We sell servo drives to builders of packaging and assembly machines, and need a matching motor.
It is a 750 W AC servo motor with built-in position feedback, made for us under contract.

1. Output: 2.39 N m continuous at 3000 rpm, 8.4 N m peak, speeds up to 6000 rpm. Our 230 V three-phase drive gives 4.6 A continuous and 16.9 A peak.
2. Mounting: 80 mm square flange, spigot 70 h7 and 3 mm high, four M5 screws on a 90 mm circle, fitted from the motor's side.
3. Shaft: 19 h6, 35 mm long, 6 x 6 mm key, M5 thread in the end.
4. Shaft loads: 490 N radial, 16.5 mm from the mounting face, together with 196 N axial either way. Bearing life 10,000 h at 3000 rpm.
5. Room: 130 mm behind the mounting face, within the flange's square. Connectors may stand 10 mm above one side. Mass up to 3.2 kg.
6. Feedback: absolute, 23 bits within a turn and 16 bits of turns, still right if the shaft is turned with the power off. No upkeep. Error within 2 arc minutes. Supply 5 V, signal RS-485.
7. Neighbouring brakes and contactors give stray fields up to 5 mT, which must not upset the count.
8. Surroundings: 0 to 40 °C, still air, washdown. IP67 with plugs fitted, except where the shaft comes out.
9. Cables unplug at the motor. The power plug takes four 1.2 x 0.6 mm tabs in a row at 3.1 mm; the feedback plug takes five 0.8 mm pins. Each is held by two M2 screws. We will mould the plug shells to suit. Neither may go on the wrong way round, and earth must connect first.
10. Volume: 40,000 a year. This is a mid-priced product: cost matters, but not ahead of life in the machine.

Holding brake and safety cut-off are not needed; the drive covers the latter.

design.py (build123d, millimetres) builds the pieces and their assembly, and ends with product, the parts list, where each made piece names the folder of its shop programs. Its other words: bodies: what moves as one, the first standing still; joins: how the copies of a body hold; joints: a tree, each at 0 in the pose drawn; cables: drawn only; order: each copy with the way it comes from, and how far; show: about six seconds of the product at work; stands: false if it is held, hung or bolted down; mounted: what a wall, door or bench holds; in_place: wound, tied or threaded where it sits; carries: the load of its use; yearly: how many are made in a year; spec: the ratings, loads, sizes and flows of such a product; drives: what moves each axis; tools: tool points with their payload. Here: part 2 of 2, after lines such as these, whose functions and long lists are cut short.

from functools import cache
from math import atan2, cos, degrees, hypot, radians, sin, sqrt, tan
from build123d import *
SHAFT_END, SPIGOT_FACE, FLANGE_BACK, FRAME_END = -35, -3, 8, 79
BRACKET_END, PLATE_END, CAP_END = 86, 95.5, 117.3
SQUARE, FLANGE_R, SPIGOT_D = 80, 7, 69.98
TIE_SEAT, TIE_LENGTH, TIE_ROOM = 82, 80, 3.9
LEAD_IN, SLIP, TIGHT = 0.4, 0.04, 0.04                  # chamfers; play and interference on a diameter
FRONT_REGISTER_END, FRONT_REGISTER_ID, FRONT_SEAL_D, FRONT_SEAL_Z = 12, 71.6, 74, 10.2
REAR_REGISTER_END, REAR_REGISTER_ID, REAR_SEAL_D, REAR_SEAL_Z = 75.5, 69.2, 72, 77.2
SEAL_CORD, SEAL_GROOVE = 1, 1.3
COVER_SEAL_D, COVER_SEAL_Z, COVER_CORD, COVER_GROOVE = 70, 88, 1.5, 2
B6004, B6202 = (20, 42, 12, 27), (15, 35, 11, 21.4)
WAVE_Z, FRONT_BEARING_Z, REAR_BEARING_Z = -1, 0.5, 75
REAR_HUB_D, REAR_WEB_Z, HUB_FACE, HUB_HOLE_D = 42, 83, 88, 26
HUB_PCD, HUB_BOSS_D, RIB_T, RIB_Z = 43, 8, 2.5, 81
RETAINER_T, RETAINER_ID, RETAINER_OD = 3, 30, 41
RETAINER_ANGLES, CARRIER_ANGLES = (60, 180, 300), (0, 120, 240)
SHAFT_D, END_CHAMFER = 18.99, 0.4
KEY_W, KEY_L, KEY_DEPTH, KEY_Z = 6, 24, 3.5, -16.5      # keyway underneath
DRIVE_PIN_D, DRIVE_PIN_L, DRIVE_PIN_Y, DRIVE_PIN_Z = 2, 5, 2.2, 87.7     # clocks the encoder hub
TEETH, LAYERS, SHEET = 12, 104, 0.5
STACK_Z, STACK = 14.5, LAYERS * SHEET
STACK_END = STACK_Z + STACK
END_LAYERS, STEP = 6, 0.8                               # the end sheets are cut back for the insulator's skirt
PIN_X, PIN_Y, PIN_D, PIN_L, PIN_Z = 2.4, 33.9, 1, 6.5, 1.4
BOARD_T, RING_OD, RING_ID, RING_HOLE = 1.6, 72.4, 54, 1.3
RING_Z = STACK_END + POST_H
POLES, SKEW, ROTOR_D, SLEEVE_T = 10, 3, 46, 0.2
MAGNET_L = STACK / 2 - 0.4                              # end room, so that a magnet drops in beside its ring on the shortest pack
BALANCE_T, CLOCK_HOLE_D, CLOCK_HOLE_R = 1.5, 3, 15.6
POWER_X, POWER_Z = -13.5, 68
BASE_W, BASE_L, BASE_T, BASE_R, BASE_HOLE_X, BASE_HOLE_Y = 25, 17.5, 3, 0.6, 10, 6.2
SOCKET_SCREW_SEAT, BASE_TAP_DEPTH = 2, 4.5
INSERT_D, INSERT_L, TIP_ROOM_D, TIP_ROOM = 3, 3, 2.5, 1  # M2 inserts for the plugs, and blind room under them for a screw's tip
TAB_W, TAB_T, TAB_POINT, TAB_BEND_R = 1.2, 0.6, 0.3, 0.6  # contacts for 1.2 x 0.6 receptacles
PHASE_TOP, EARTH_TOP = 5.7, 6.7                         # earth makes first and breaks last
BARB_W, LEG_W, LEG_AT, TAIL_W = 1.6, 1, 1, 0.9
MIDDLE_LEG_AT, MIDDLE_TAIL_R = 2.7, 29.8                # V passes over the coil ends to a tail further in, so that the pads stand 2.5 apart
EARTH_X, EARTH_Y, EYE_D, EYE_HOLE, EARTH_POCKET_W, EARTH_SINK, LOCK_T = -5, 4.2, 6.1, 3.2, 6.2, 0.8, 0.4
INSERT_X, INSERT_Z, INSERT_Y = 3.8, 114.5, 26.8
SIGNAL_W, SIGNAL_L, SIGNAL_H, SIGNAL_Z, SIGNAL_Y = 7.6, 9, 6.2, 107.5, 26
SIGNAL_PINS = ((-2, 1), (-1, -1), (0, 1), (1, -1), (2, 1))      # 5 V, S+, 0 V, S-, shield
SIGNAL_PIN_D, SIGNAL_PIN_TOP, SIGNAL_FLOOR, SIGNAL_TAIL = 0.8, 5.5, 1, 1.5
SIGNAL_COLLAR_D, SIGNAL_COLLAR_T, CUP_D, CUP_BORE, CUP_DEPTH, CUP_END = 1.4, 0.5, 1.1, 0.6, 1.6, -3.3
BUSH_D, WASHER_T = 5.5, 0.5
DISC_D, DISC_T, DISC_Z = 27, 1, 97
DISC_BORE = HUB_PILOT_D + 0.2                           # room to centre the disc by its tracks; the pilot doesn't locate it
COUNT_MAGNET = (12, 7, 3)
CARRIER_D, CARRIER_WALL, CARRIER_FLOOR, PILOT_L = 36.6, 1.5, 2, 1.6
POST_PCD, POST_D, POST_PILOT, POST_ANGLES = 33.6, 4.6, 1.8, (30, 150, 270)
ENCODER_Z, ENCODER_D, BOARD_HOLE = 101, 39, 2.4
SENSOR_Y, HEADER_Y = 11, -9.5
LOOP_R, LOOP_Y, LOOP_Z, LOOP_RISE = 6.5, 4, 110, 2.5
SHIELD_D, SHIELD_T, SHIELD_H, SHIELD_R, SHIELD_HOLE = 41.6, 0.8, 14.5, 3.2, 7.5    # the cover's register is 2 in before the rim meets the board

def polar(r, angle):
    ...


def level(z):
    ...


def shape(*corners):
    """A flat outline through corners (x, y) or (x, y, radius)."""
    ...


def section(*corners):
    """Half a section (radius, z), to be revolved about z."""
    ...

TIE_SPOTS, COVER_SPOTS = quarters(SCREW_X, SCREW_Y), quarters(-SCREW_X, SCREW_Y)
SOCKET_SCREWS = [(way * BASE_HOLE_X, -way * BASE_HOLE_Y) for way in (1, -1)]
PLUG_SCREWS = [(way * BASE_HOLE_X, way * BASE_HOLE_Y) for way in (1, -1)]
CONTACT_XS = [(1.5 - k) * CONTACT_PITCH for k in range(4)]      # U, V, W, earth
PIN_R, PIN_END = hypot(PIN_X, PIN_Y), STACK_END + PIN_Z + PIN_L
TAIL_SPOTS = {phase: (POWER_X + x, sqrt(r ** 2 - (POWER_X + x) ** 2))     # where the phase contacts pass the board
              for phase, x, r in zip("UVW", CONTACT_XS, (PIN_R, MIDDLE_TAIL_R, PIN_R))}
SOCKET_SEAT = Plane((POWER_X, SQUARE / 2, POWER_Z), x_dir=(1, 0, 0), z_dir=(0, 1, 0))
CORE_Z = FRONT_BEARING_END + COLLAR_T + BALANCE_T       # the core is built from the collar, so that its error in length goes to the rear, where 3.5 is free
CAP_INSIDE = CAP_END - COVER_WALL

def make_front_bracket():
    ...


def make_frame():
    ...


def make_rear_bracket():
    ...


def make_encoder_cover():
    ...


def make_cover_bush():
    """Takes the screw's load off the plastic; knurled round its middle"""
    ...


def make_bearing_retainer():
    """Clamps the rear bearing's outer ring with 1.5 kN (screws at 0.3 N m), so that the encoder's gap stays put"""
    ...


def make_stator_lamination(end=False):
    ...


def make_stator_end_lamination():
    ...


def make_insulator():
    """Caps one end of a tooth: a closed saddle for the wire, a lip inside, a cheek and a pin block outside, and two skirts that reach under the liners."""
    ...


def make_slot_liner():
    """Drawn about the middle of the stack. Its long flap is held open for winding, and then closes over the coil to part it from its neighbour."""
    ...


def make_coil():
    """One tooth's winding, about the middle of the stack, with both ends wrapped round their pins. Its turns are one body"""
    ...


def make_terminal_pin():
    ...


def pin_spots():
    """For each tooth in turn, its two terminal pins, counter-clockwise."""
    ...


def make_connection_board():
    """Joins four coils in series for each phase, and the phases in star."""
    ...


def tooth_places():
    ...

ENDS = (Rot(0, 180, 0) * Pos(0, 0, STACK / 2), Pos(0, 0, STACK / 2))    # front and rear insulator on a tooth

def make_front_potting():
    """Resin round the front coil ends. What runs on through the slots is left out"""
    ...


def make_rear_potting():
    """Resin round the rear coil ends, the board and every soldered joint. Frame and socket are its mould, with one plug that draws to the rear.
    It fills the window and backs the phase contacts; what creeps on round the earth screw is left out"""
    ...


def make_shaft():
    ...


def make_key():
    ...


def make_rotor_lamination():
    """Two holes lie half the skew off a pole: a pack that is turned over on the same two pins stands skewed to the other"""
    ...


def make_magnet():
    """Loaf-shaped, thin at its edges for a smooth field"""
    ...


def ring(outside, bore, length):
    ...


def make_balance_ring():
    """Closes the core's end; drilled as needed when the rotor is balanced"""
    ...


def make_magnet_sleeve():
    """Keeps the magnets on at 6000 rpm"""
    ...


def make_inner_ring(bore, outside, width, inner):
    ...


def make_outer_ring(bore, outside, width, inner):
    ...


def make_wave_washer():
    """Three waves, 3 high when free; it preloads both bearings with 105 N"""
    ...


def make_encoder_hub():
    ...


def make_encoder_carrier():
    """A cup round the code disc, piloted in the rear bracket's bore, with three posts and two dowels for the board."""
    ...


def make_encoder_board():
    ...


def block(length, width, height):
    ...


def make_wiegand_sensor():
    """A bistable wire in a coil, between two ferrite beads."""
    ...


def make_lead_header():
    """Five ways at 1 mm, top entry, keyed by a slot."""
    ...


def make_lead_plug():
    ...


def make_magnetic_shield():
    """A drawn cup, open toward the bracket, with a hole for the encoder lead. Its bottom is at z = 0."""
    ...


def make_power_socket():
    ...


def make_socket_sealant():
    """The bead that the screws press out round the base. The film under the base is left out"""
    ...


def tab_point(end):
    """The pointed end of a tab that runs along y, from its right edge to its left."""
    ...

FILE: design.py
def contact_outline(phase):
    """Tab, barbs, a shoulder under the socket, a leg that keeps clear of the core, and a tail through the connection board.
    x runs to the rear and y up from the socket's underside"""
    x, barb, tail, end = TAB_W / 2, BARB_W / 2, TAIL_SPOTS[phase][1] - SQUARE / 2, PIN_END - POWER_Z
    leg = MIDDLE_LEG_AT if phase == "V" else LEG_AT
    low, high, back = tail - TAIL_W / 2, tail + TAIL_W / 2, leg + LEG_W
    barbs = [(x, 0), (x, 0.8), (barb, 1), (barb, 1.4), (x, 2.4)]
    return shape(*barbs, *tab_point(PHASE_TOP), *[(-u, v) for u, v in barbs[::-1]], (-x - 0.4, 0), (-x - 0.4, -TAB_W, 0.3), (leg, -TAB_W, 0.3), (leg, low, 0.6),
                 (end - 0.5, low), (end, low + 0.2), (end, high - 0.2), (end - 0.5, high), (back, high, 0.3), (back, 0, 0.3))


def make_power_contact(phase):
    """One piece from the plug to the board. Its barbs bite 0.1 into the socket; they are drawn just tight"""
    with BuildPart() as contact:
        extrude(contact_outline(phase), amount=TAB_T)
    return contact.part


def contact_place(phase):
    return Location(Plane((TAIL_SPOTS[phase][0] - POWER_X + TAB_T / 2, 0, 0), x_dir=(0, -1, 0), z_dir=(-1, 0, 0)))


BEND_X, BEND_Z = CONTACT_XS[3] - TAB_T / 2 - TAB_BEND_R, TAB_T + TAB_BEND_R        # the axis of the earth contact's bend


def earth_outline(*tab):
    """The earth contact's eye and arm, with the corners of its tab from left to right."""
    left, right, front, back = EARTH_X - EYE_D / 2, EARTH_X + EYE_D / 2, EARTH_Y + EYE_D / 2, TAB_W / 2 + 0.8
    r, relief = EYE_D / 2 - 0.05, BEND_X - 0.7
    return shape((left, front, r), (left, -TAB_W / 2, 0.6), *tab, (relief, TAB_W / 2, 0.3), (relief, back, 0.3), (right, back, 2.4), (right, front, r))


def make_earth_contact():
    """One piece from the plug to an eye under a screw of its own in the frame"""
    x = TAB_W / 2
    with BuildPart() as contact:
        extrude(earth_outline((BEND_X, -x), (BEND_X, x)), amount=TAB_T)
        with Locations((EARTH_X, EARTH_Y)):
            Hole(EYE_HOLE / 2)
        root = contact.faces().filter_by(Plane.YZ).sort_by_distance((BEND_X, 0, 0))[0]
        revolve(root, Axis((BEND_X, 0, BEND_Z), (0, -1, 0)), 90)
        extrude(Plane.YZ.offset(BEND_X + TAB_BEND_R) * shape((-x, BEND_Z), (x, BEND_Z), *tab_point(EARTH_TOP + EARTH_SINK)), amount=TAB_T)
    return contact.part


def signal_contour():
    """A pin with a collar that lies in the socket's floor, and a solder cup below it"""
    r, cup, collar = SIGNAL_PIN_D / 2, CUP_D / 2, SIGNAL_COLLAR_D / 2
    return [(0, CUP_END + CUP_DEPTH), (CUP_BORE / 2, CUP_END + CUP_DEPTH), (CUP_BORE / 2, CUP_END), (cup, CUP_END), (cup, -SIGNAL_COLLAR_T), (collar, -SIGNAL_COLLAR_T),
            (collar, 0), (r, 0), (r, SIGNAL_PIN_TOP - r), (r / 2, SIGNAL_PIN_TOP), (0, SIGNAL_PIN_TOP)]


def make_signal_contact():
    with BuildPart() as contact:
        revolve(section(*signal_contour()), Axis.Z)
    return contact.part


def signal_contacts():
    return [Pos(x, -z) * make_signal_contact() for x, z in SIGNAL_PINS]


def make_encoder_socket():
    """Moulded round its five contacts."""
    with BuildPart() as socket:
        with BuildSketch():
            RectangleRounded(SIGNAL_W + 0.1, SIGNAL_L + 0.1, 0.9)
        extrude(amount=SIGNAL_H, taper=0.6)
        with BuildSketch():                             # pilot in the cover
            RectangleRounded(SIGNAL_W - 1.3, SIGNAL_L - 2.9, 0.9)
        extrude(amount=-SIGNAL_TAIL, taper=2)
        # mouth, keyed by one cut corner
        x, y = SIGNAL_W / 2 - 0.9, SIGNAL_L / 2 - 0.9
        extrude(level(SIGNAL_H) * shape((-x, -y, 0.4), (x, -y, 0.4), (x, y - 1.2), (x - 1.2, y), (-x, y, 0.4)), amount=SIGNAL_FLOOR - SIGNAL_H, taper=0.6, mode=Mode.SUBTRACT)
        add(signal_contacts(), mode=Mode.SUBTRACT)
    return socket.part


# ---------------------------------------------------------------- standard parts

def make_cap_screw(d, length):
    head, key = {3: (5.5, 2.5), 4: (7, 3)}[d]
    with BuildPart() as screw:
        revolve(section((0, -length), (0.39 * d, -length), (d / 2, 0.12 * d - length), (d / 2, 0), (head / 2, 0), (head / 2, 0.9 * d), (0.45 * head, d), (0, d)), Axis.Z)
        with BuildSketch(level(d)):
            RegularPolygon(key / 2, 6, major_radius=False)
        extrude(amount=-0.55 * d, mode=Mode.SUBTRACT)
    return screw.part


def make_cross_screw(d, length, head, height):
    with BuildPart() as screw:
        revolve(section((0, -length), (0.38 * d, -length), (d / 2, 0.12 * d - length), (d / 2, 0), (head / 2, 0), (head / 2, 0.45 * height),
                        (0.3 * head, height), (0, height)), Axis.Z)
        with BuildSketch(level(height)):
            for angle in (0, 90):
                Rectangle(0.5 * head, 0.22 * d, rotation=angle)
        extrude(amount=-0.6 * height, mode=Mode.SUBTRACT)
    return screw.part


def make_button_screw(d, length):
    r, height = 0.95 * d, 0.55 * d
    with BuildPart() as screw:
        revolve(section((0, -length), (0.39 * d, -length), (d / 2, 0.12 * d - length), (d / 2, 0), (r, 0), (r, 0.15 * height), (0.9 * r, 0.4 * height),
                        (0.45 * r, height), (0, height)), Axis.Z)
        with BuildSketch(level(height)):
            RegularPolygon(d / 3, 6, major_radius=False)
        extrude(amount=-0.65 * height, mode=Mode.SUBTRACT)
    return screw.part


def make_insert():
    with BuildPart() as insert:
        with BuildSketch():
            Circle(INSERT_D / 2)
            Circle(1, mode=Mode.SUBTRACT)
        extrude(amount=-INSERT_L)
    return insert.part


def make_o_ring(bore, cord):
    with BuildPart() as seal:
        Torus((bore + cord) / 2, cord / 2)
    return seal.part


def make_grommet(hole, wall, bore):
    r, lip, b = hole / 2, hole / 2 + 0.4, bore / 2
    with BuildPart() as grommet:
        revolve(section((b, -0.6), (r, -0.6), (lip, 0), (r, 0), (r, wall), (lip, wall), (lip, wall + 0.6), (b, wall + 0.6)), Axis.Z)
    return grommet.part


def make_lock_washer():
    with BuildPart() as washer:
        add(ring(6, 3.2, LOCK_T))
        with BuildSketch():
            with PolarLocations(3, 6, 30):
                Rectangle(1.4, 1)
        extrude(amount=LOCK_T, mode=Mode.SUBTRACT)
    return washer.part


# ---------------------------------------------------------------- the motor, lying on its side with the shaft toward -y

MOTOR = Location(Plane((0, 0, SQUARE / 2), x_dir=(-1, 0, 0), z_dir=(0, 1, 0)))
UP = Rot(-90, 0, 0)                                     # a piece's z along the motor's y
POWER = MOTOR * SOCKET_SEAT.location
SIGNAL = MOTOR * Pos(0, SIGNAL_Y, SIGNAL_Z) * UP
BOARD_TOP = ENCODER_Z + BOARD_T
END_SHEETS = [k for k in range(LAYERS) if not END_LAYERS <= k < LAYERS - END_LAYERS]
PACKS = (Pos(0, 0, CORE_Z), Pos(0, 0, CORE_Z + STACK) * Rot(0, 0, SKEW) * Rot(0, 180, 0))      # the rear pack is turned over


def at(z, x=0, y=0):
    return MOTOR * Pos(x, y, z)


if __name__ == "__main__":
    lamination, insulator, liner, coil, pin = make_stator_lamination(), make_insulator(), make_slot_liner(), make_coil(), make_terminal_pin()
    core, magnet, balance = make_rotor_lamination(), make_magnet(), make_balance_ring()
    tie_screw, cover_screw, retainer_screw = make_cap_screw(4, TIE_LENGTH), make_cap_screw(4, 16), make_cap_screw(3, 16)
    pan_screw, board_screw, socket_screw = make_cross_screw(3, 8, 5.6, 2.4), make_cross_screw(2.2, 6.5, 4.2, 1.8), make_cross_screw(2, 5, 3.5, 0.9)
    bush, washer, insert = make_cover_bush(), ring(8, 4.3, WASHER_T), make_insert()
    end_lamination, signal_contact = make_stator_end_lamination(), make_signal_contact()
    teeth = [MOTOR * place for place in tooth_places()]
    assembly = Compound(children=[
        MOTOR * make_front_bracket(),  # Front bracket-1
        MOTOR * make_frame(),  # Frame-1
        MOTOR * make_rear_bracket(),  # Rear bracket-1
        MOTOR * make_encoder_cover(),  # Encoder cover-1
        *[at(TIE_SEAT, *spot) * tie_screw for spot in TIE_SPOTS],  # Tie screw
        *[at(BRACKET_END, *spot) * bush for spot in COVER_SPOTS],  # Cover bush
        *[at(PLATE_END, *spot) * washer for spot in COVER_SPOTS],  # Cover washer
        *[at(PLATE_END + WASHER_T, *spot) * cover_screw for spot in COVER_SPOTS],  # Cover screw
        at(FRONT_SEAL_Z) * make_o_ring(FRONT_SEAL_D, SEAL_CORD),  # Front O-ring-1
        at(REAR_SEAL_Z) * make_o_ring(REAR_SEAL_D, SEAL_CORD),  # Rear O-ring-1
        at(COVER_SEAL_Z) * make_o_ring(COVER_SEAL_D, COVER_CORD),  # Cover O-ring-1
        *[tooth * Pos(0, 0, SHEET * k - STACK / 2) * lamination for tooth in teeth for k in range(END_LAYERS, LAYERS - END_LAYERS)],  # Stator lamination
        *[tooth * Pos(0, 0, SHEET * k - STACK / 2) * end_lamination for tooth in teeth for k in END_SHEETS],  # Stator end lamination
        *[tooth * end * insulator for tooth in teeth for end in ENDS],  # Insulator
        *[tooth * Rot(0, turn, 0) * liner for tooth in teeth for turn in (0, 180)],  # Slot liner
        *[tooth * coil for tooth in teeth],  # Coil
        *[at(STACK_END + PIN_Z, *polar(*spot)) * pin for spot in pin_spots()],  # Terminal pin
        at(RING_Z) * make_connection_board(),  # Connection board-1
        MOTOR * make_front_potting(),  # Front potting-1
        MOTOR * make_rear_potting(),  # Rear potting-1
        MOTOR * make_shaft(),  # Shaft-1
        at(KEY_Z, 0, KEY_DEPTH - SHAFT_D / 2) * Rot(90, 0, 0) * make_key(),  # Key-1
        *[MOTOR * pack * Pos(0, 0, SHEET * k) * core for pack in PACKS for k in range(LAYERS // 2)],  # Rotor lamination
        *[at(CORE_Z + row * (STACK - MAGNET_L)) * Rot(0, 0, SKEW * row + 360 / POLES * k) * magnet for row in (0, 1) for k in range(POLES)],  # Magnet
        *[at(z) * balance for z in (CORE_Z - BALANCE_T, CORE_Z + STACK)],  # Balance ring
        at(CORE_Z - BALANCE_T) * make_magnet_sleeve(),  # Magnet sleeve-1
        at(FRONT_BEARING_Z) * make_inner_ring(*B6004),  # Front bearing inner ring-1
        at(FRONT_BEARING_Z) * make_outer_ring(*B6004),  # Front bearing outer ring-1
        at(REAR_BEARING_Z) * make_inner_ring(*B6202),  # Rear bearing inner ring-1
        at(REAR_BEARING_Z) * make_outer_ring(*B6202),  # Rear bearing outer ring-1
        at(WAVE_Z - 0.1) * make_wave_washer(),  # Wave washer-1
        at(REAR_BEARING_Z - RETAINER_T) * make_bearing_retainer(),  # Bearing retainer-1
        *[at(HUB_FACE, *polar(HUB_PCD / 2, a)) * retainer_screw for a in RETAINER_ANGLES],  # Retainer screw
        at(DRIVE_PIN_Z, 0, -DRIVE_PIN_Y) * Rot(90, 0, 0) * ring(DRIVE_PIN_D + TIGHT, DRIVE_PIN_D - 0.8, DRIVE_PIN_L),  # Hub pin-1
        MOTOR * make_encoder_hub(),  # Encoder hub-1
        at(DISC_Z) * make_cap_screw(3, 10),  # Hub screw-1
        at(DISC_Z) * ring(DISC_D, DISC_BORE, DISC_T),  # Code disc-1
        at(DISC_Z) * ring(*COUNT_MAGNET),  # Turn-count magnet-1
        at(HUB_FACE) * make_encoder_carrier(),  # Encoder carrier-1
        *[at(HUB_FACE + CARRIER_FLOOR, *polar(HUB_PCD / 2, a)) * pan_screw for a in CARRIER_ANGLES],  # Carrier screw
        at(ENCODER_Z) * make_encoder_board(),  # Encoder board-1
        *[at(BOARD_TOP, *polar(POST_PCD / 2, a)) * board_screw for a in POST_ANGLES],  # Board screw
        at(ENCODER_Z - 1, 0, SENSOR_Y) * block(5, 5, 1),  # Optical sensor-1
        at(BOARD_TOP) * make_wiegand_sensor(),  # Wiegand sensor-1
        at(BOARD_TOP, 0, HEADER_Y) * make_lead_header(),  # Lead header-1
        at(BOARD_TOP + 1.2, 0, HEADER_Y) * make_lead_plug(),  # Lead plug-1
        at(CAP_INSIDE) * make_magnetic_shield(),  # Magnetic shield-1
        SIGNAL * make_encoder_socket(),  # Encoder socket-1
        *[SIGNAL * Pos(x, -z) * signal_contact for x, z in SIGNAL_PINS],  # Signal contact
        *[at(INSERT_Z, way * INSERT_X, INSERT_Y) * UP * insert for way in (1, -1)],  # Plug insert
        POWER * make_power_socket(),  # Power socket-1
        *[POWER * Pos(*spot, BASE_T) * insert for spot in PLUG_SCREWS],  # Socket insert
        POWER * make_socket_sealant(),  # Socket sealant-1
        POWER * contact_place("U") * make_power_contact("U"),  # Power contact U-1
        POWER * contact_place("V") * make_power_contact("V"),  # Power contact V-1
        POWER * contact_place("W") * make_power_contact("W"),  # Power contact W-1
        *[POWER * Pos(*spot, SOCKET_SCREW_SEAT) * socket_screw for spot in SOCKET_SCREWS],  # Socket screw
        POWER * Pos(0, 0, -EARTH_SINK) * make_earth_contact(),  # Earth contact-1
        POWER * Pos(EARTH_X, EARTH_Y, TAB_T - EARTH_SINK) * make_lock_washer(),  # Earth lock washer-1
        POWER * Pos(EARTH_X, EARTH_Y, TAB_T - EARTH_SINK + LOCK_T) * make_button_screw(3, 6),  # Earth screw-1
        at(SIGNAL_Z, 0, SHIELD_D / 2 - SHIELD_T - 0.3) * UP * make_grommet(SHIELD_HOLE, SHIELD_T + 0.3, 5.8),  # Shield grommet-1
    ])


# ---------------------------------------------------------------- wiring

def point(x, y, z):
    return [-x, z, SQUARE / 2 + y]


def lead(d, colour, *way):
    """A wire through places ((x, y), z, heading), given as seen from behind."""
    return {"d": d, "finish": f"{colour} plastic", "through": [["stator", point(*xy, z), [-dx, dz, dy]] for xy, z, (dx, dy, dz) in way]}


def round_way(angle, turn):
    return (*polar(turn, angle + 90), 0)


DOWN, FORWARD = (0, -1, 0), (0, 0, -1)


def slack(x):
    """One rising turn of the encoder lead: 40 of slack, to reach its plug while the cover is held aside."""
    turn = [(polar(LOOP_R + x, -90 * k), round_way(-90 * k, -1)) for k in range(5)]
    return [((u - LOOP_R, v + LOOP_Y), LOOP_Z + LOOP_RISE * k / 4, heading) for k, ((u, v), heading) in enumerate(turn)]


# Power: the drive's inverter (230 V, three phases, 4.6 A rated, 16.9 A peak) reaches the power socket's U, V and W. There are no loose leads: each
#   contact (0.54 mm2 at least, 1 milliohm) is soldered through the connection board, which joins the twelve coils in star, and all of it is potted.
#   The fourth contact is earth: it is screwed straight to the frame, whose bare ends and tie screws earth both brackets.
# Signal: the drive's 5 V, 0.2 A supply and its RS-485 pair reach the encoder socket; five wires (5 V, S+, 0 V, S-, shield) go on to the
#   keyed plug on the encoder board, whose regulator makes 3.3 V. A TVS array at that plug clamps S+ and S- to 0 V ahead of the line driver.
#   With the supply off, each pulse of the Wiegand sensor powers one count.
# There is no brake and no fan. The fuse, safe torque off and the overload guard are with the drive, which is sold apart.
CABLES = [
    lead(0.7, colour, ((x, SIGNAL_Y + CUP_END), SIGNAL_Z + z, DOWN), ((x, 18), SIGNAL_Z + z, DOWN), *slack(x),
         ((x, HEADER_Y + 3.5), LOOP_Z + LOOP_RISE, DOWN), ((x, HEADER_Y), BOARD_TOP + 5.9, FORWARD))
    for (x, z), colour in zip(SIGNAL_PINS, ("red", "blue", "black", "white", "grey"))
]


# ---------------------------------------------------------------- how it goes together

def copies(name, count):
    return [f"{name}-{k + 1}" for k in range(count)]


def put(what, way=None, travel=0):
    step = {"put": [what] if isinstance(what, str) else what}
    return {**step, "from": way, "travel": travel} if way else step


def outward(angle):
    x, y = polar(1, angle)
    return [-x, 0, y]


REAR, FRONT, ABOVE, BELOW = [0, 1, 0], [0, -1, 0], [0, 0, 1], [0, 0, -1]
CORE, MAGNETS = copies("Rotor lamination", LAYERS), copies("Magnet", 2 * POLES)
CORE_PACKS = CORE[:LAYERS // 2], CORE[LAYERS // 2:][::-1]       # each from front to rear
PHASE_CONTACTS = [f"Power contact {phase}-1" for phase in TAIL_SPOTS]


def share(name, count, k):
    """The copies that belong to tooth k."""
    return [f"{name}-{k * count + n + 1}" for n in range(count)]


def stack_of(k):
    """One tooth's sheets from front to rear."""
    ends = share("Stator end lamination", 2 * END_LAYERS, k)
    return ends[:END_LAYERS] + share("Stator lamination", LAYERS - 2 * END_LAYERS, k) + ends[END_LAYERS:]


STACKS = [stack_of(k) for k in range(TEETH)]


def stacked(stack):
    return [put(stack[0]), *[put(sheet, REAR, 2) for sheet in stack[1:]]]


def bonded(stack):
    """Bonding varnish, cured in the stacking die."""
    return [[a, b, "glue"] for a, b in zip(stack, stack[1:])]


def tooth_steps(k):
    stack, caps, liners = STACKS[k], share("Insulator", 2, k), share("Slot liner", 2, k)
    return [*stacked(stack), put(caps[0], FRONT, 5), put(liners[0], REAR, 55), put(liners[1], REAR, 55),
            put(caps[1], REAR, 5), put(share("Terminal pin", 2, k), REAR, 8), {"put": [f"Coil-{k + 1}"], "in_place": "wound"}]


def tooth_joins(k):
    stack, caps, coil = STACKS[k], share("Insulator", 2, k), f"Coil-{k + 1}"
    return [*bonded(stack),
            [stack[LAYERS // 2], STACKS[k - 1][LAYERS // 2], "weld"],   # a laser seam down the whole joint, listed at one sheet
            *[[coil, cap, "tie"] for cap in caps],
            *[[liner, coil, "glue"] for liner in share("Slot liner", 2, k)],     # trapped under the wire, then bonded by the resin in the slot
            *[[part, "Front potting-1", "glue"] for part in (caps[0], stack[0])], *[[part, "Rear potting-1", "glue"] for part in (caps[1], stack[-1])],
            *[join for pin in share("Terminal pin", 2, k) for join in ([pin, caps[1], "press"], [pin, coil, "solder"], [pin, "Connection board-1", "solder"])]]


def tapped(d, pitch, spots, start, end):
    return [{"male": False, "d": d, "pitch": pitch, "from": [*spot, start], "to": [*spot, end]} for spot in spots]


def made(folder, material, finish, **more):
    return {"folder": folder, "material": material, "finish": finish, **more}


def bought(name, finish, material, grams, **more):
    return {"bought": name, "finish": finish, "material": material, "grams": grams, **more}


LOCKED = (("Tie screw", 4, "Front bracket-1"), ("Retainer screw", 3, "Bearing retainer-1"), ("Hub screw", 1, "Shaft-1"),
          ("Carrier screw", 3, "Rear bracket-1"), ("Cover screw", 4, "Rear bracket-1"), ("Socket screw", 2, "Frame-1"))
BLACK, RESIN = "#1c1b1b plastic", "PBT-GF30 V0"

product = {
    "name": "AC servo motor 750 W with absolute encoder",
    "yearly": 40000,
    "pieces": {
        "Front bracket": made("front_bracket", "aluminium A380", "aluminium", threads=tapped(4, 0.7, TIE_SPOTS, FLANGE_BACK, 0)),
        "Frame": made("frame", "aluminium 6061-T6", "black paint"),
        "Rear bracket": made("rear_bracket", "aluminium A380", "black paint"),
        "Encoder cover": made("encoder_cover", RESIN, BLACK),
        "Cover bush": made("cover_bush", "brass C360", "brass"),
        "Bearing retainer": made("bearing_retainer", "steel DC01", "zinc steel"),
        "Stator lamination": made("stator_lamination", "electrical steel M400-50A", "steel"),
        "Stator end lamination": made("stator_end_lamination", "electrical steel M400-50A", "steel"),
        "Insulator": made("insulator", RESIN, BLACK),
        "Slot liner": made("slot_liner", "PET", "white plastic"),
        "Terminal pin": made("terminal_pin", "brass C260", "tin"),
        "Connection board": made("connection_board", "FR4", "green plastic"),
        "Shaft": made("shaft", "steel C45", "steel"),
        "Rotor lamination": made("rotor_lamination", "electrical steel M400-50A", "steel"),
        "Balance ring": made("balance_ring", "brass C260", "brass"),
        "Magnet sleeve": made("magnet_sleeve", "stainless steel 304", "stainless steel"),
        "Encoder hub": made("encoder_hub", "stainless steel 303", "stainless steel"),
        "Encoder carrier": made("encoder_carrier", "PPS-GF40", BLACK),
        "Encoder board": made("encoder_board", "FR4", "green plastic"),
        "Magnetic shield": made("magnetic_shield", "steel DC01", "zinc steel"),
        "Encoder socket": made("encoder_socket", RESIN, BLACK),
        "Signal contact": made("signal_contact", "brass C260", "gold"),
        "Power socket": made("power_socket", RESIN, BLACK),
        **{f"Power contact {phase}": made(f"power_contact_{phase.lower()}", "brass C260", "gold") for phase in TAIL_SPOTS},
        "Earth contact": made("earth_contact", "brass C260", "gold"),
        "Socket sealant": bought("liquid gasket, black elastic adhesive for 120 C", "black rubber", "rubber", 0.1),      # free of siloxanes, which would film the contacts
        "Coil": bought("enamelled copper wire 0.75 mm, class F, 33 turns", "copper", "copper", 18),
        "Front potting": bought("filled epoxy potting resin, class F, front end", "#b9772a plastic", "resin", 28),
        "Rear potting": bought("filled epoxy potting resin, class F, rear end", "#b9772a plastic", "resin", 35),
        "Magnet": bought(f"NdFeB N42UH loaf magnet {MAGNET_L:g} x 11.6 x 3.1, nickel plated", "nickel", "neodymium", 5.7),
        "Key": bought("parallel key DIN 6885 A 6 x 6 x 24", "steel", "steel C45", 6.3),
        "Hub pin": bought("slotted spring pin ISO 8752, 2 x 5", "blackened steel", "spring steel", 0.08),
        "Front bearing inner ring": {"bought": "BEARING 6004"},
        "Front bearing outer ring": {"bought": "BEARING 6004"},
        "Rear bearing inner ring": {"bought": "BEARING 6202"},
        "Rear bearing outer ring": {"bought": "BEARING 6202"},
        "Wave washer": bought("bearing preload wave washer 34 x 41 x 0.5, free height 3", "blackened steel", "spring steel", 1.6, flexible=True),
        "Front O-ring": {"bought": f"ORING {FRONT_SEAL_D}x{SEAL_CORD}"},
        "Rear O-ring": {"bought": f"ORING {REAR_SEAL_D}x{SEAL_CORD}"},
        "Cover O-ring": {"bought": f"ORING {COVER_SEAL_D}x{COVER_CORD}"},
        "Tie screw": {"bought": f"ISO4762 M4x{TIE_LENGTH}", "finish": "blackened steel"},
        "Cover screw": {"bought": "ISO4762 M4x16", "finish": "blackened steel"},
        "Cover washer": bought("small washer ISO 7092, 4.3 x 8 x 0.5", "blackened steel", "steel", 0.14),
        "Retainer screw": {"bought": "ISO4762 M3x16"},
        "Hub screw": {"bought": "ISO4762 M3x10"},
        "Carrier screw": {"bought": "ISO7045 M3x8"},
        "Earth screw": {"bought": "ISO7380 M3x6"},
        "Board screw": {"bought": "TAPPING 2.2x6.5"},
        "Socket screw": bought("low pan head screw JCIS 10-70 type 3, M2 x 5", "blackened steel", "steel", 0.15,
                               threads=[{"male": True, "d": 2, "pitch": 0.4, "from": [0, 0, 0], "to": [0, 0, -5]}]),
        "Plug insert": {"bought": f"INSERT M2x{INSERT_L}"},
        "Socket insert": {"bought": f"INSERT M2x{INSERT_L}"},
        "Code disc": bought("reflective glass code disc 27 x 15.2 x 1, absolute", "chrome", "glass", 1),
        "Turn-count magnet": bought("ring magnet 12 x 7 x 3, magnetised across", "nickel", "neodymium", 1.7),
        "Optical sensor": bought("reflective absolute encoder chip, 23 bit, 3.3 V, QFN 5 x 5", BLACK, "plastic", 0.1),
        "Wiegand sensor": bought("Wiegand pulse sensor 15 x 6 x 5, surface mount", "copper", "ferrite", 1.2),
        "Lead header": bought("wire-to-board header, 5 ways at 1 mm, top entry", "white plastic", "PA6", 0.1),
        "Lead plug": bought("crimp housing, 5 ways at 1 mm, keyed", "white plastic", "PA6", 0.1),
        "Earth lock washer": bought("toothed lock washer DIN 6797 A, 3.2 x 6 x 0.4", "zinc steel", "spring steel", 0.05),
        "Shield grommet": bought("rubber grommet for a 7.5 mm hole", "black rubber", "rubber", 0.1),
    },
    "bodies": {
        "stator": ["Front bracket-1"],
        "rotor": ["Shaft-1", "Key-1", *CORE, *MAGNETS, *copies("Balance ring", 2), "Magnet sleeve-1", "Front bearing inner ring-1", "Rear bearing inner ring-1",
                  "Hub pin-1", "Encoder hub-1", "Hub screw-1", "Code disc-1", "Turn-count magnet-1"],
    },
    "joints": [{"name": "shaft", "type": "hinge", "on": "stator", "moves": "rotor", "at": point(0, 0, FRONT_BEARING_Z + B6004[2] / 2), "axis": FRONT}],
    "drives": [{"joint": "shaft", "by": ["Coil-1", "Magnet-1"], "rated": 2.39, "peak": 8.4, "speed": 36000, "brake": False}],
    "tools": [{"on": "Shaft-1", "at": point(0, 0, KEY_Z), "payload_kg": 50}],
    "joins": [
        *[join for k in range(TEETH) for join in tooth_joins(k)],
        # The torque goes into the frame by its shrink fit on the whole ring of teeth. No lamination is gripped all round, so only the resin's bond is listed
        ["Front potting-1", "Frame-1", "glue"], ["Rear potting-1", "Frame-1", "glue"],
        *[[sheet, "Shaft-1", "press"] for sheet in CORE], *bonded(CORE_PACKS[0]), *bonded(CORE_PACKS[1]),
        # A magnet is bonded on its flat, across 52 laminations, and under the sleeve; only the bond at its end is listed
        *[[magnet, f"Balance ring-{k // POLES + 1}", "glue"] for k, magnet in enumerate(MAGNETS)],
        *[[disc, part, "glue"] for disc in copies("Balance ring", 2) for part in ("Shaft-1", "Magnet sleeve-1")],
        ["Front bearing inner ring-1", "Shaft-1", "press"], ["Rear bearing inner ring-1", "Shaft-1", "press"], ["Key-1", "Shaft-1", "press"],
        ["Hub pin-1", "Shaft-1", "press"],
        *[[screw, part, "glue"] for name, count, part in LOCKED for screw in copies(name, count)],      # thread locker
        ["Code disc-1", "Encoder hub-1", "glue"], ["Turn-count magnet-1", "Encoder hub-1", "glue"],
        *[[part, "Encoder board-1", "solder"] for part in ("Optical sensor-1", "Wiegand sensor-1", "Lead header-1")],
        ["Lead plug-1", "Lead header-1", "press"],      # the connector's own friction lock
        ["Magnetic shield-1", "Encoder cover-1", "glue"], ["Encoder socket-1", "Encoder cover-1", "glue"],
        *[[part, "Encoder cover-1", "press"] for part in copies("Cover bush", 4) + copies("Plug insert", 2)],       # knurled, and melted in with a hot tip
        *[[insert, "Power socket-1", "press"] for insert in copies("Socket insert", 2)],        # likewise
        *[[pin, "Encoder socket-1", "overmould"] for pin in copies("Signal contact", 5)],
        *[join for contact in PHASE_CONTACTS for join in ([contact, "Power socket-1", "press"], [contact, "Connection board-1", "solder"])],
        ["Socket sealant-1", "Power socket-1", "glue"], ["Socket sealant-1", "Frame-1", "glue"],
    ],
    "cables": CABLES,
    "order": [
        *[{"group": f"tooth {k + 1}", "steps": tooth_steps(k)} for k in range(TEETH)],
        # The teeth are closed round a mandrel and welded into a ring.
        {"group": "wound stator", "steps": [put("@tooth 1"), *[put(f"@tooth {k + 1}", REAR, 70) for k in range(1, TEETH)]]},
        {"group": "power socket", "steps": [put("Power socket-1"), put(copies("Socket insert", 2), ABOVE, 5), put(PHASE_CONTACTS, BELOW, 10)]},
        # The frame, at 150 C, stands in a square nest, and a key of the same fixture runs in one tooth's groove. Nothing is soldered to the board until it is cold.
        {"group": "stator in frame", "steps": [
            put("Frame-1"), put("@wound stator", FRONT, 70), put("Earth contact-1", ABOVE, 3), put("Earth lock washer-1", ABOVE, 8), put("Earth screw-1", ABOVE, 14),
            put("@power socket", ABOVE, 18), put(copies("Socket screw", 2), ABOVE, 8), {"put": ["Socket sealant-1"], "in_place": "poured"},
            put("Connection board-1", REAR, 9), {"put": ["Front potting-1"], "in_place": "poured"}, {"put": ["Rear potting-1"], "in_place": "poured"}]},
        {"group": "rear shield", "steps": [put("Rear bracket-1"), put("Rear O-ring-1", FRONT, 5), put("Cover O-ring-1", REAR, 5)]},

        # Each pack leaves the die bonded, parted by its measured height. Both are pressed on in one stroke, on two pins of the press tool.
        *[{"group": f"core pack {k + 1}", "steps": stacked(pack)} for k, pack in enumerate(CORE_PACKS)],
        {"group": "rotor", "steps": [
            put("Shaft-1"), put("Balance ring-1", REAR, 85), put("@core pack 1", REAR, 85), put("@core pack 2", REAR, 60), put("Balance ring-2", REAR, 30),
            *[put(magnet, outward(90 + SKEW * (k // POLES) + 360 / POLES * k), 5) for k, magnet in enumerate(MAGNETS)], put("Magnet sleeve-1", FRONT, 105),
            put(["Front bearing inner ring-1", "Front bearing outer ring-1"], FRONT, 50),
            put("Bearing retainer-1", REAR, 24), put(["Rear bearing inner ring-1", "Rear bearing outer ring-1"], REAR, 22), put("Hub pin-1", BELOW, 4),
            put("@rear shield", REAR, 22), put(copies("Retainer screw", 3), REAR, 18)]},
        {"group": "hub", "steps": [put("Encoder hub-1"), put("Turn-count magnet-1", REAR, 3)]},
        {"group": "encoder board", "steps": [put("Encoder board-1"), put("Optical sensor-1", FRONT, 3), put(["Wiegand sensor-1", "Lead header-1"], REAR, 3)]},
        {"group": "encoder socket", "steps": [put(copies("Signal contact", 5)), put("Encoder socket-1", ABOVE, 9)]},
        {"group": "shield", "steps": [put("Magnetic shield-1"), put("Shield grommet-1", ABOVE, 4)]},
        {"group": "cover", "steps": [put("Encoder cover-1"), put(copies("Cover bush", 4), REAR, 11), put(copies("Plug insert", 2), ABOVE, 5),
                                     put("@shield", FRONT, 32), put("@encoder socket", ABOVE, 5)]},
        put("Front bracket-1"), put("Front O-ring-1", REAR, 5), put("Wave washer-1", REAR, 16), put("@stator in frame", REAR, 8),
        put("@rotor", REAR, 120), put(copies("Tie screw", 4), REAR, 86),
        put("Encoder carrier-1", REAR, 8), put(copies("Carrier screw", 3), REAR, 10),
        put("@hub", REAR, 16), put("Hub screw-1", REAR, 15),
        # The disc goes on the clamped hub in wet UV cement. While the shaft turns in its own bearings, a camera watches the tracks and a finger nudges
        # the disc until they run true within 0.003 (1 arc minute at the sensor); then it is cured. The hub's play and run-out drop out.
        put("Code disc-1", REAR, 3),
        put("@encoder board", REAR, 4), put(copies("Board screw", 3), REAR, 8), put("Lead plug-1", REAR, 5),
        put("@cover", REAR, 26), put(copies("Cover washer", 4), REAR, 3), put(copies("Cover screw", 4), REAR, 18),
        put("Key-1", BELOW, 6),     # before it, the motor runs against a master encoder, and the board stores the error left and the electrical zero
    ],
    "show": [{"move": {"shaft": 180}, "seconds": 1.2}, {"move": {"shaft": 90}, "seconds": 0.8}, {"move": {"shaft": 1170}, "seconds": 2.5, "steady": True},
             {"move": {"shaft": 720}, "seconds": 1.5}],
    "stands": False,
    "mounted": ["Front bracket-1"],
    "carries": [{"on": ["Shaft-1"], "newtons": 490}],
    "spec": {
        "size": [SQUARE, CAP_END - SHAFT_END, None], "grams": 2900, "volts": 230, "watts": 750,
        "ip": 67,       # except at the shaft, which has no seal, and at sockets without their plugs
        "mates": [["Front bracket-1", "PCD 90"], ["Shaft-1", "M5"]],
        "loads": [{"joint": "shaft", "newton_metres": 8.4}, {"on": "Shaft-1", "newtons": 196, "way": REAR, "at": point(0, 0, SHAFT_END)}],
    },
}
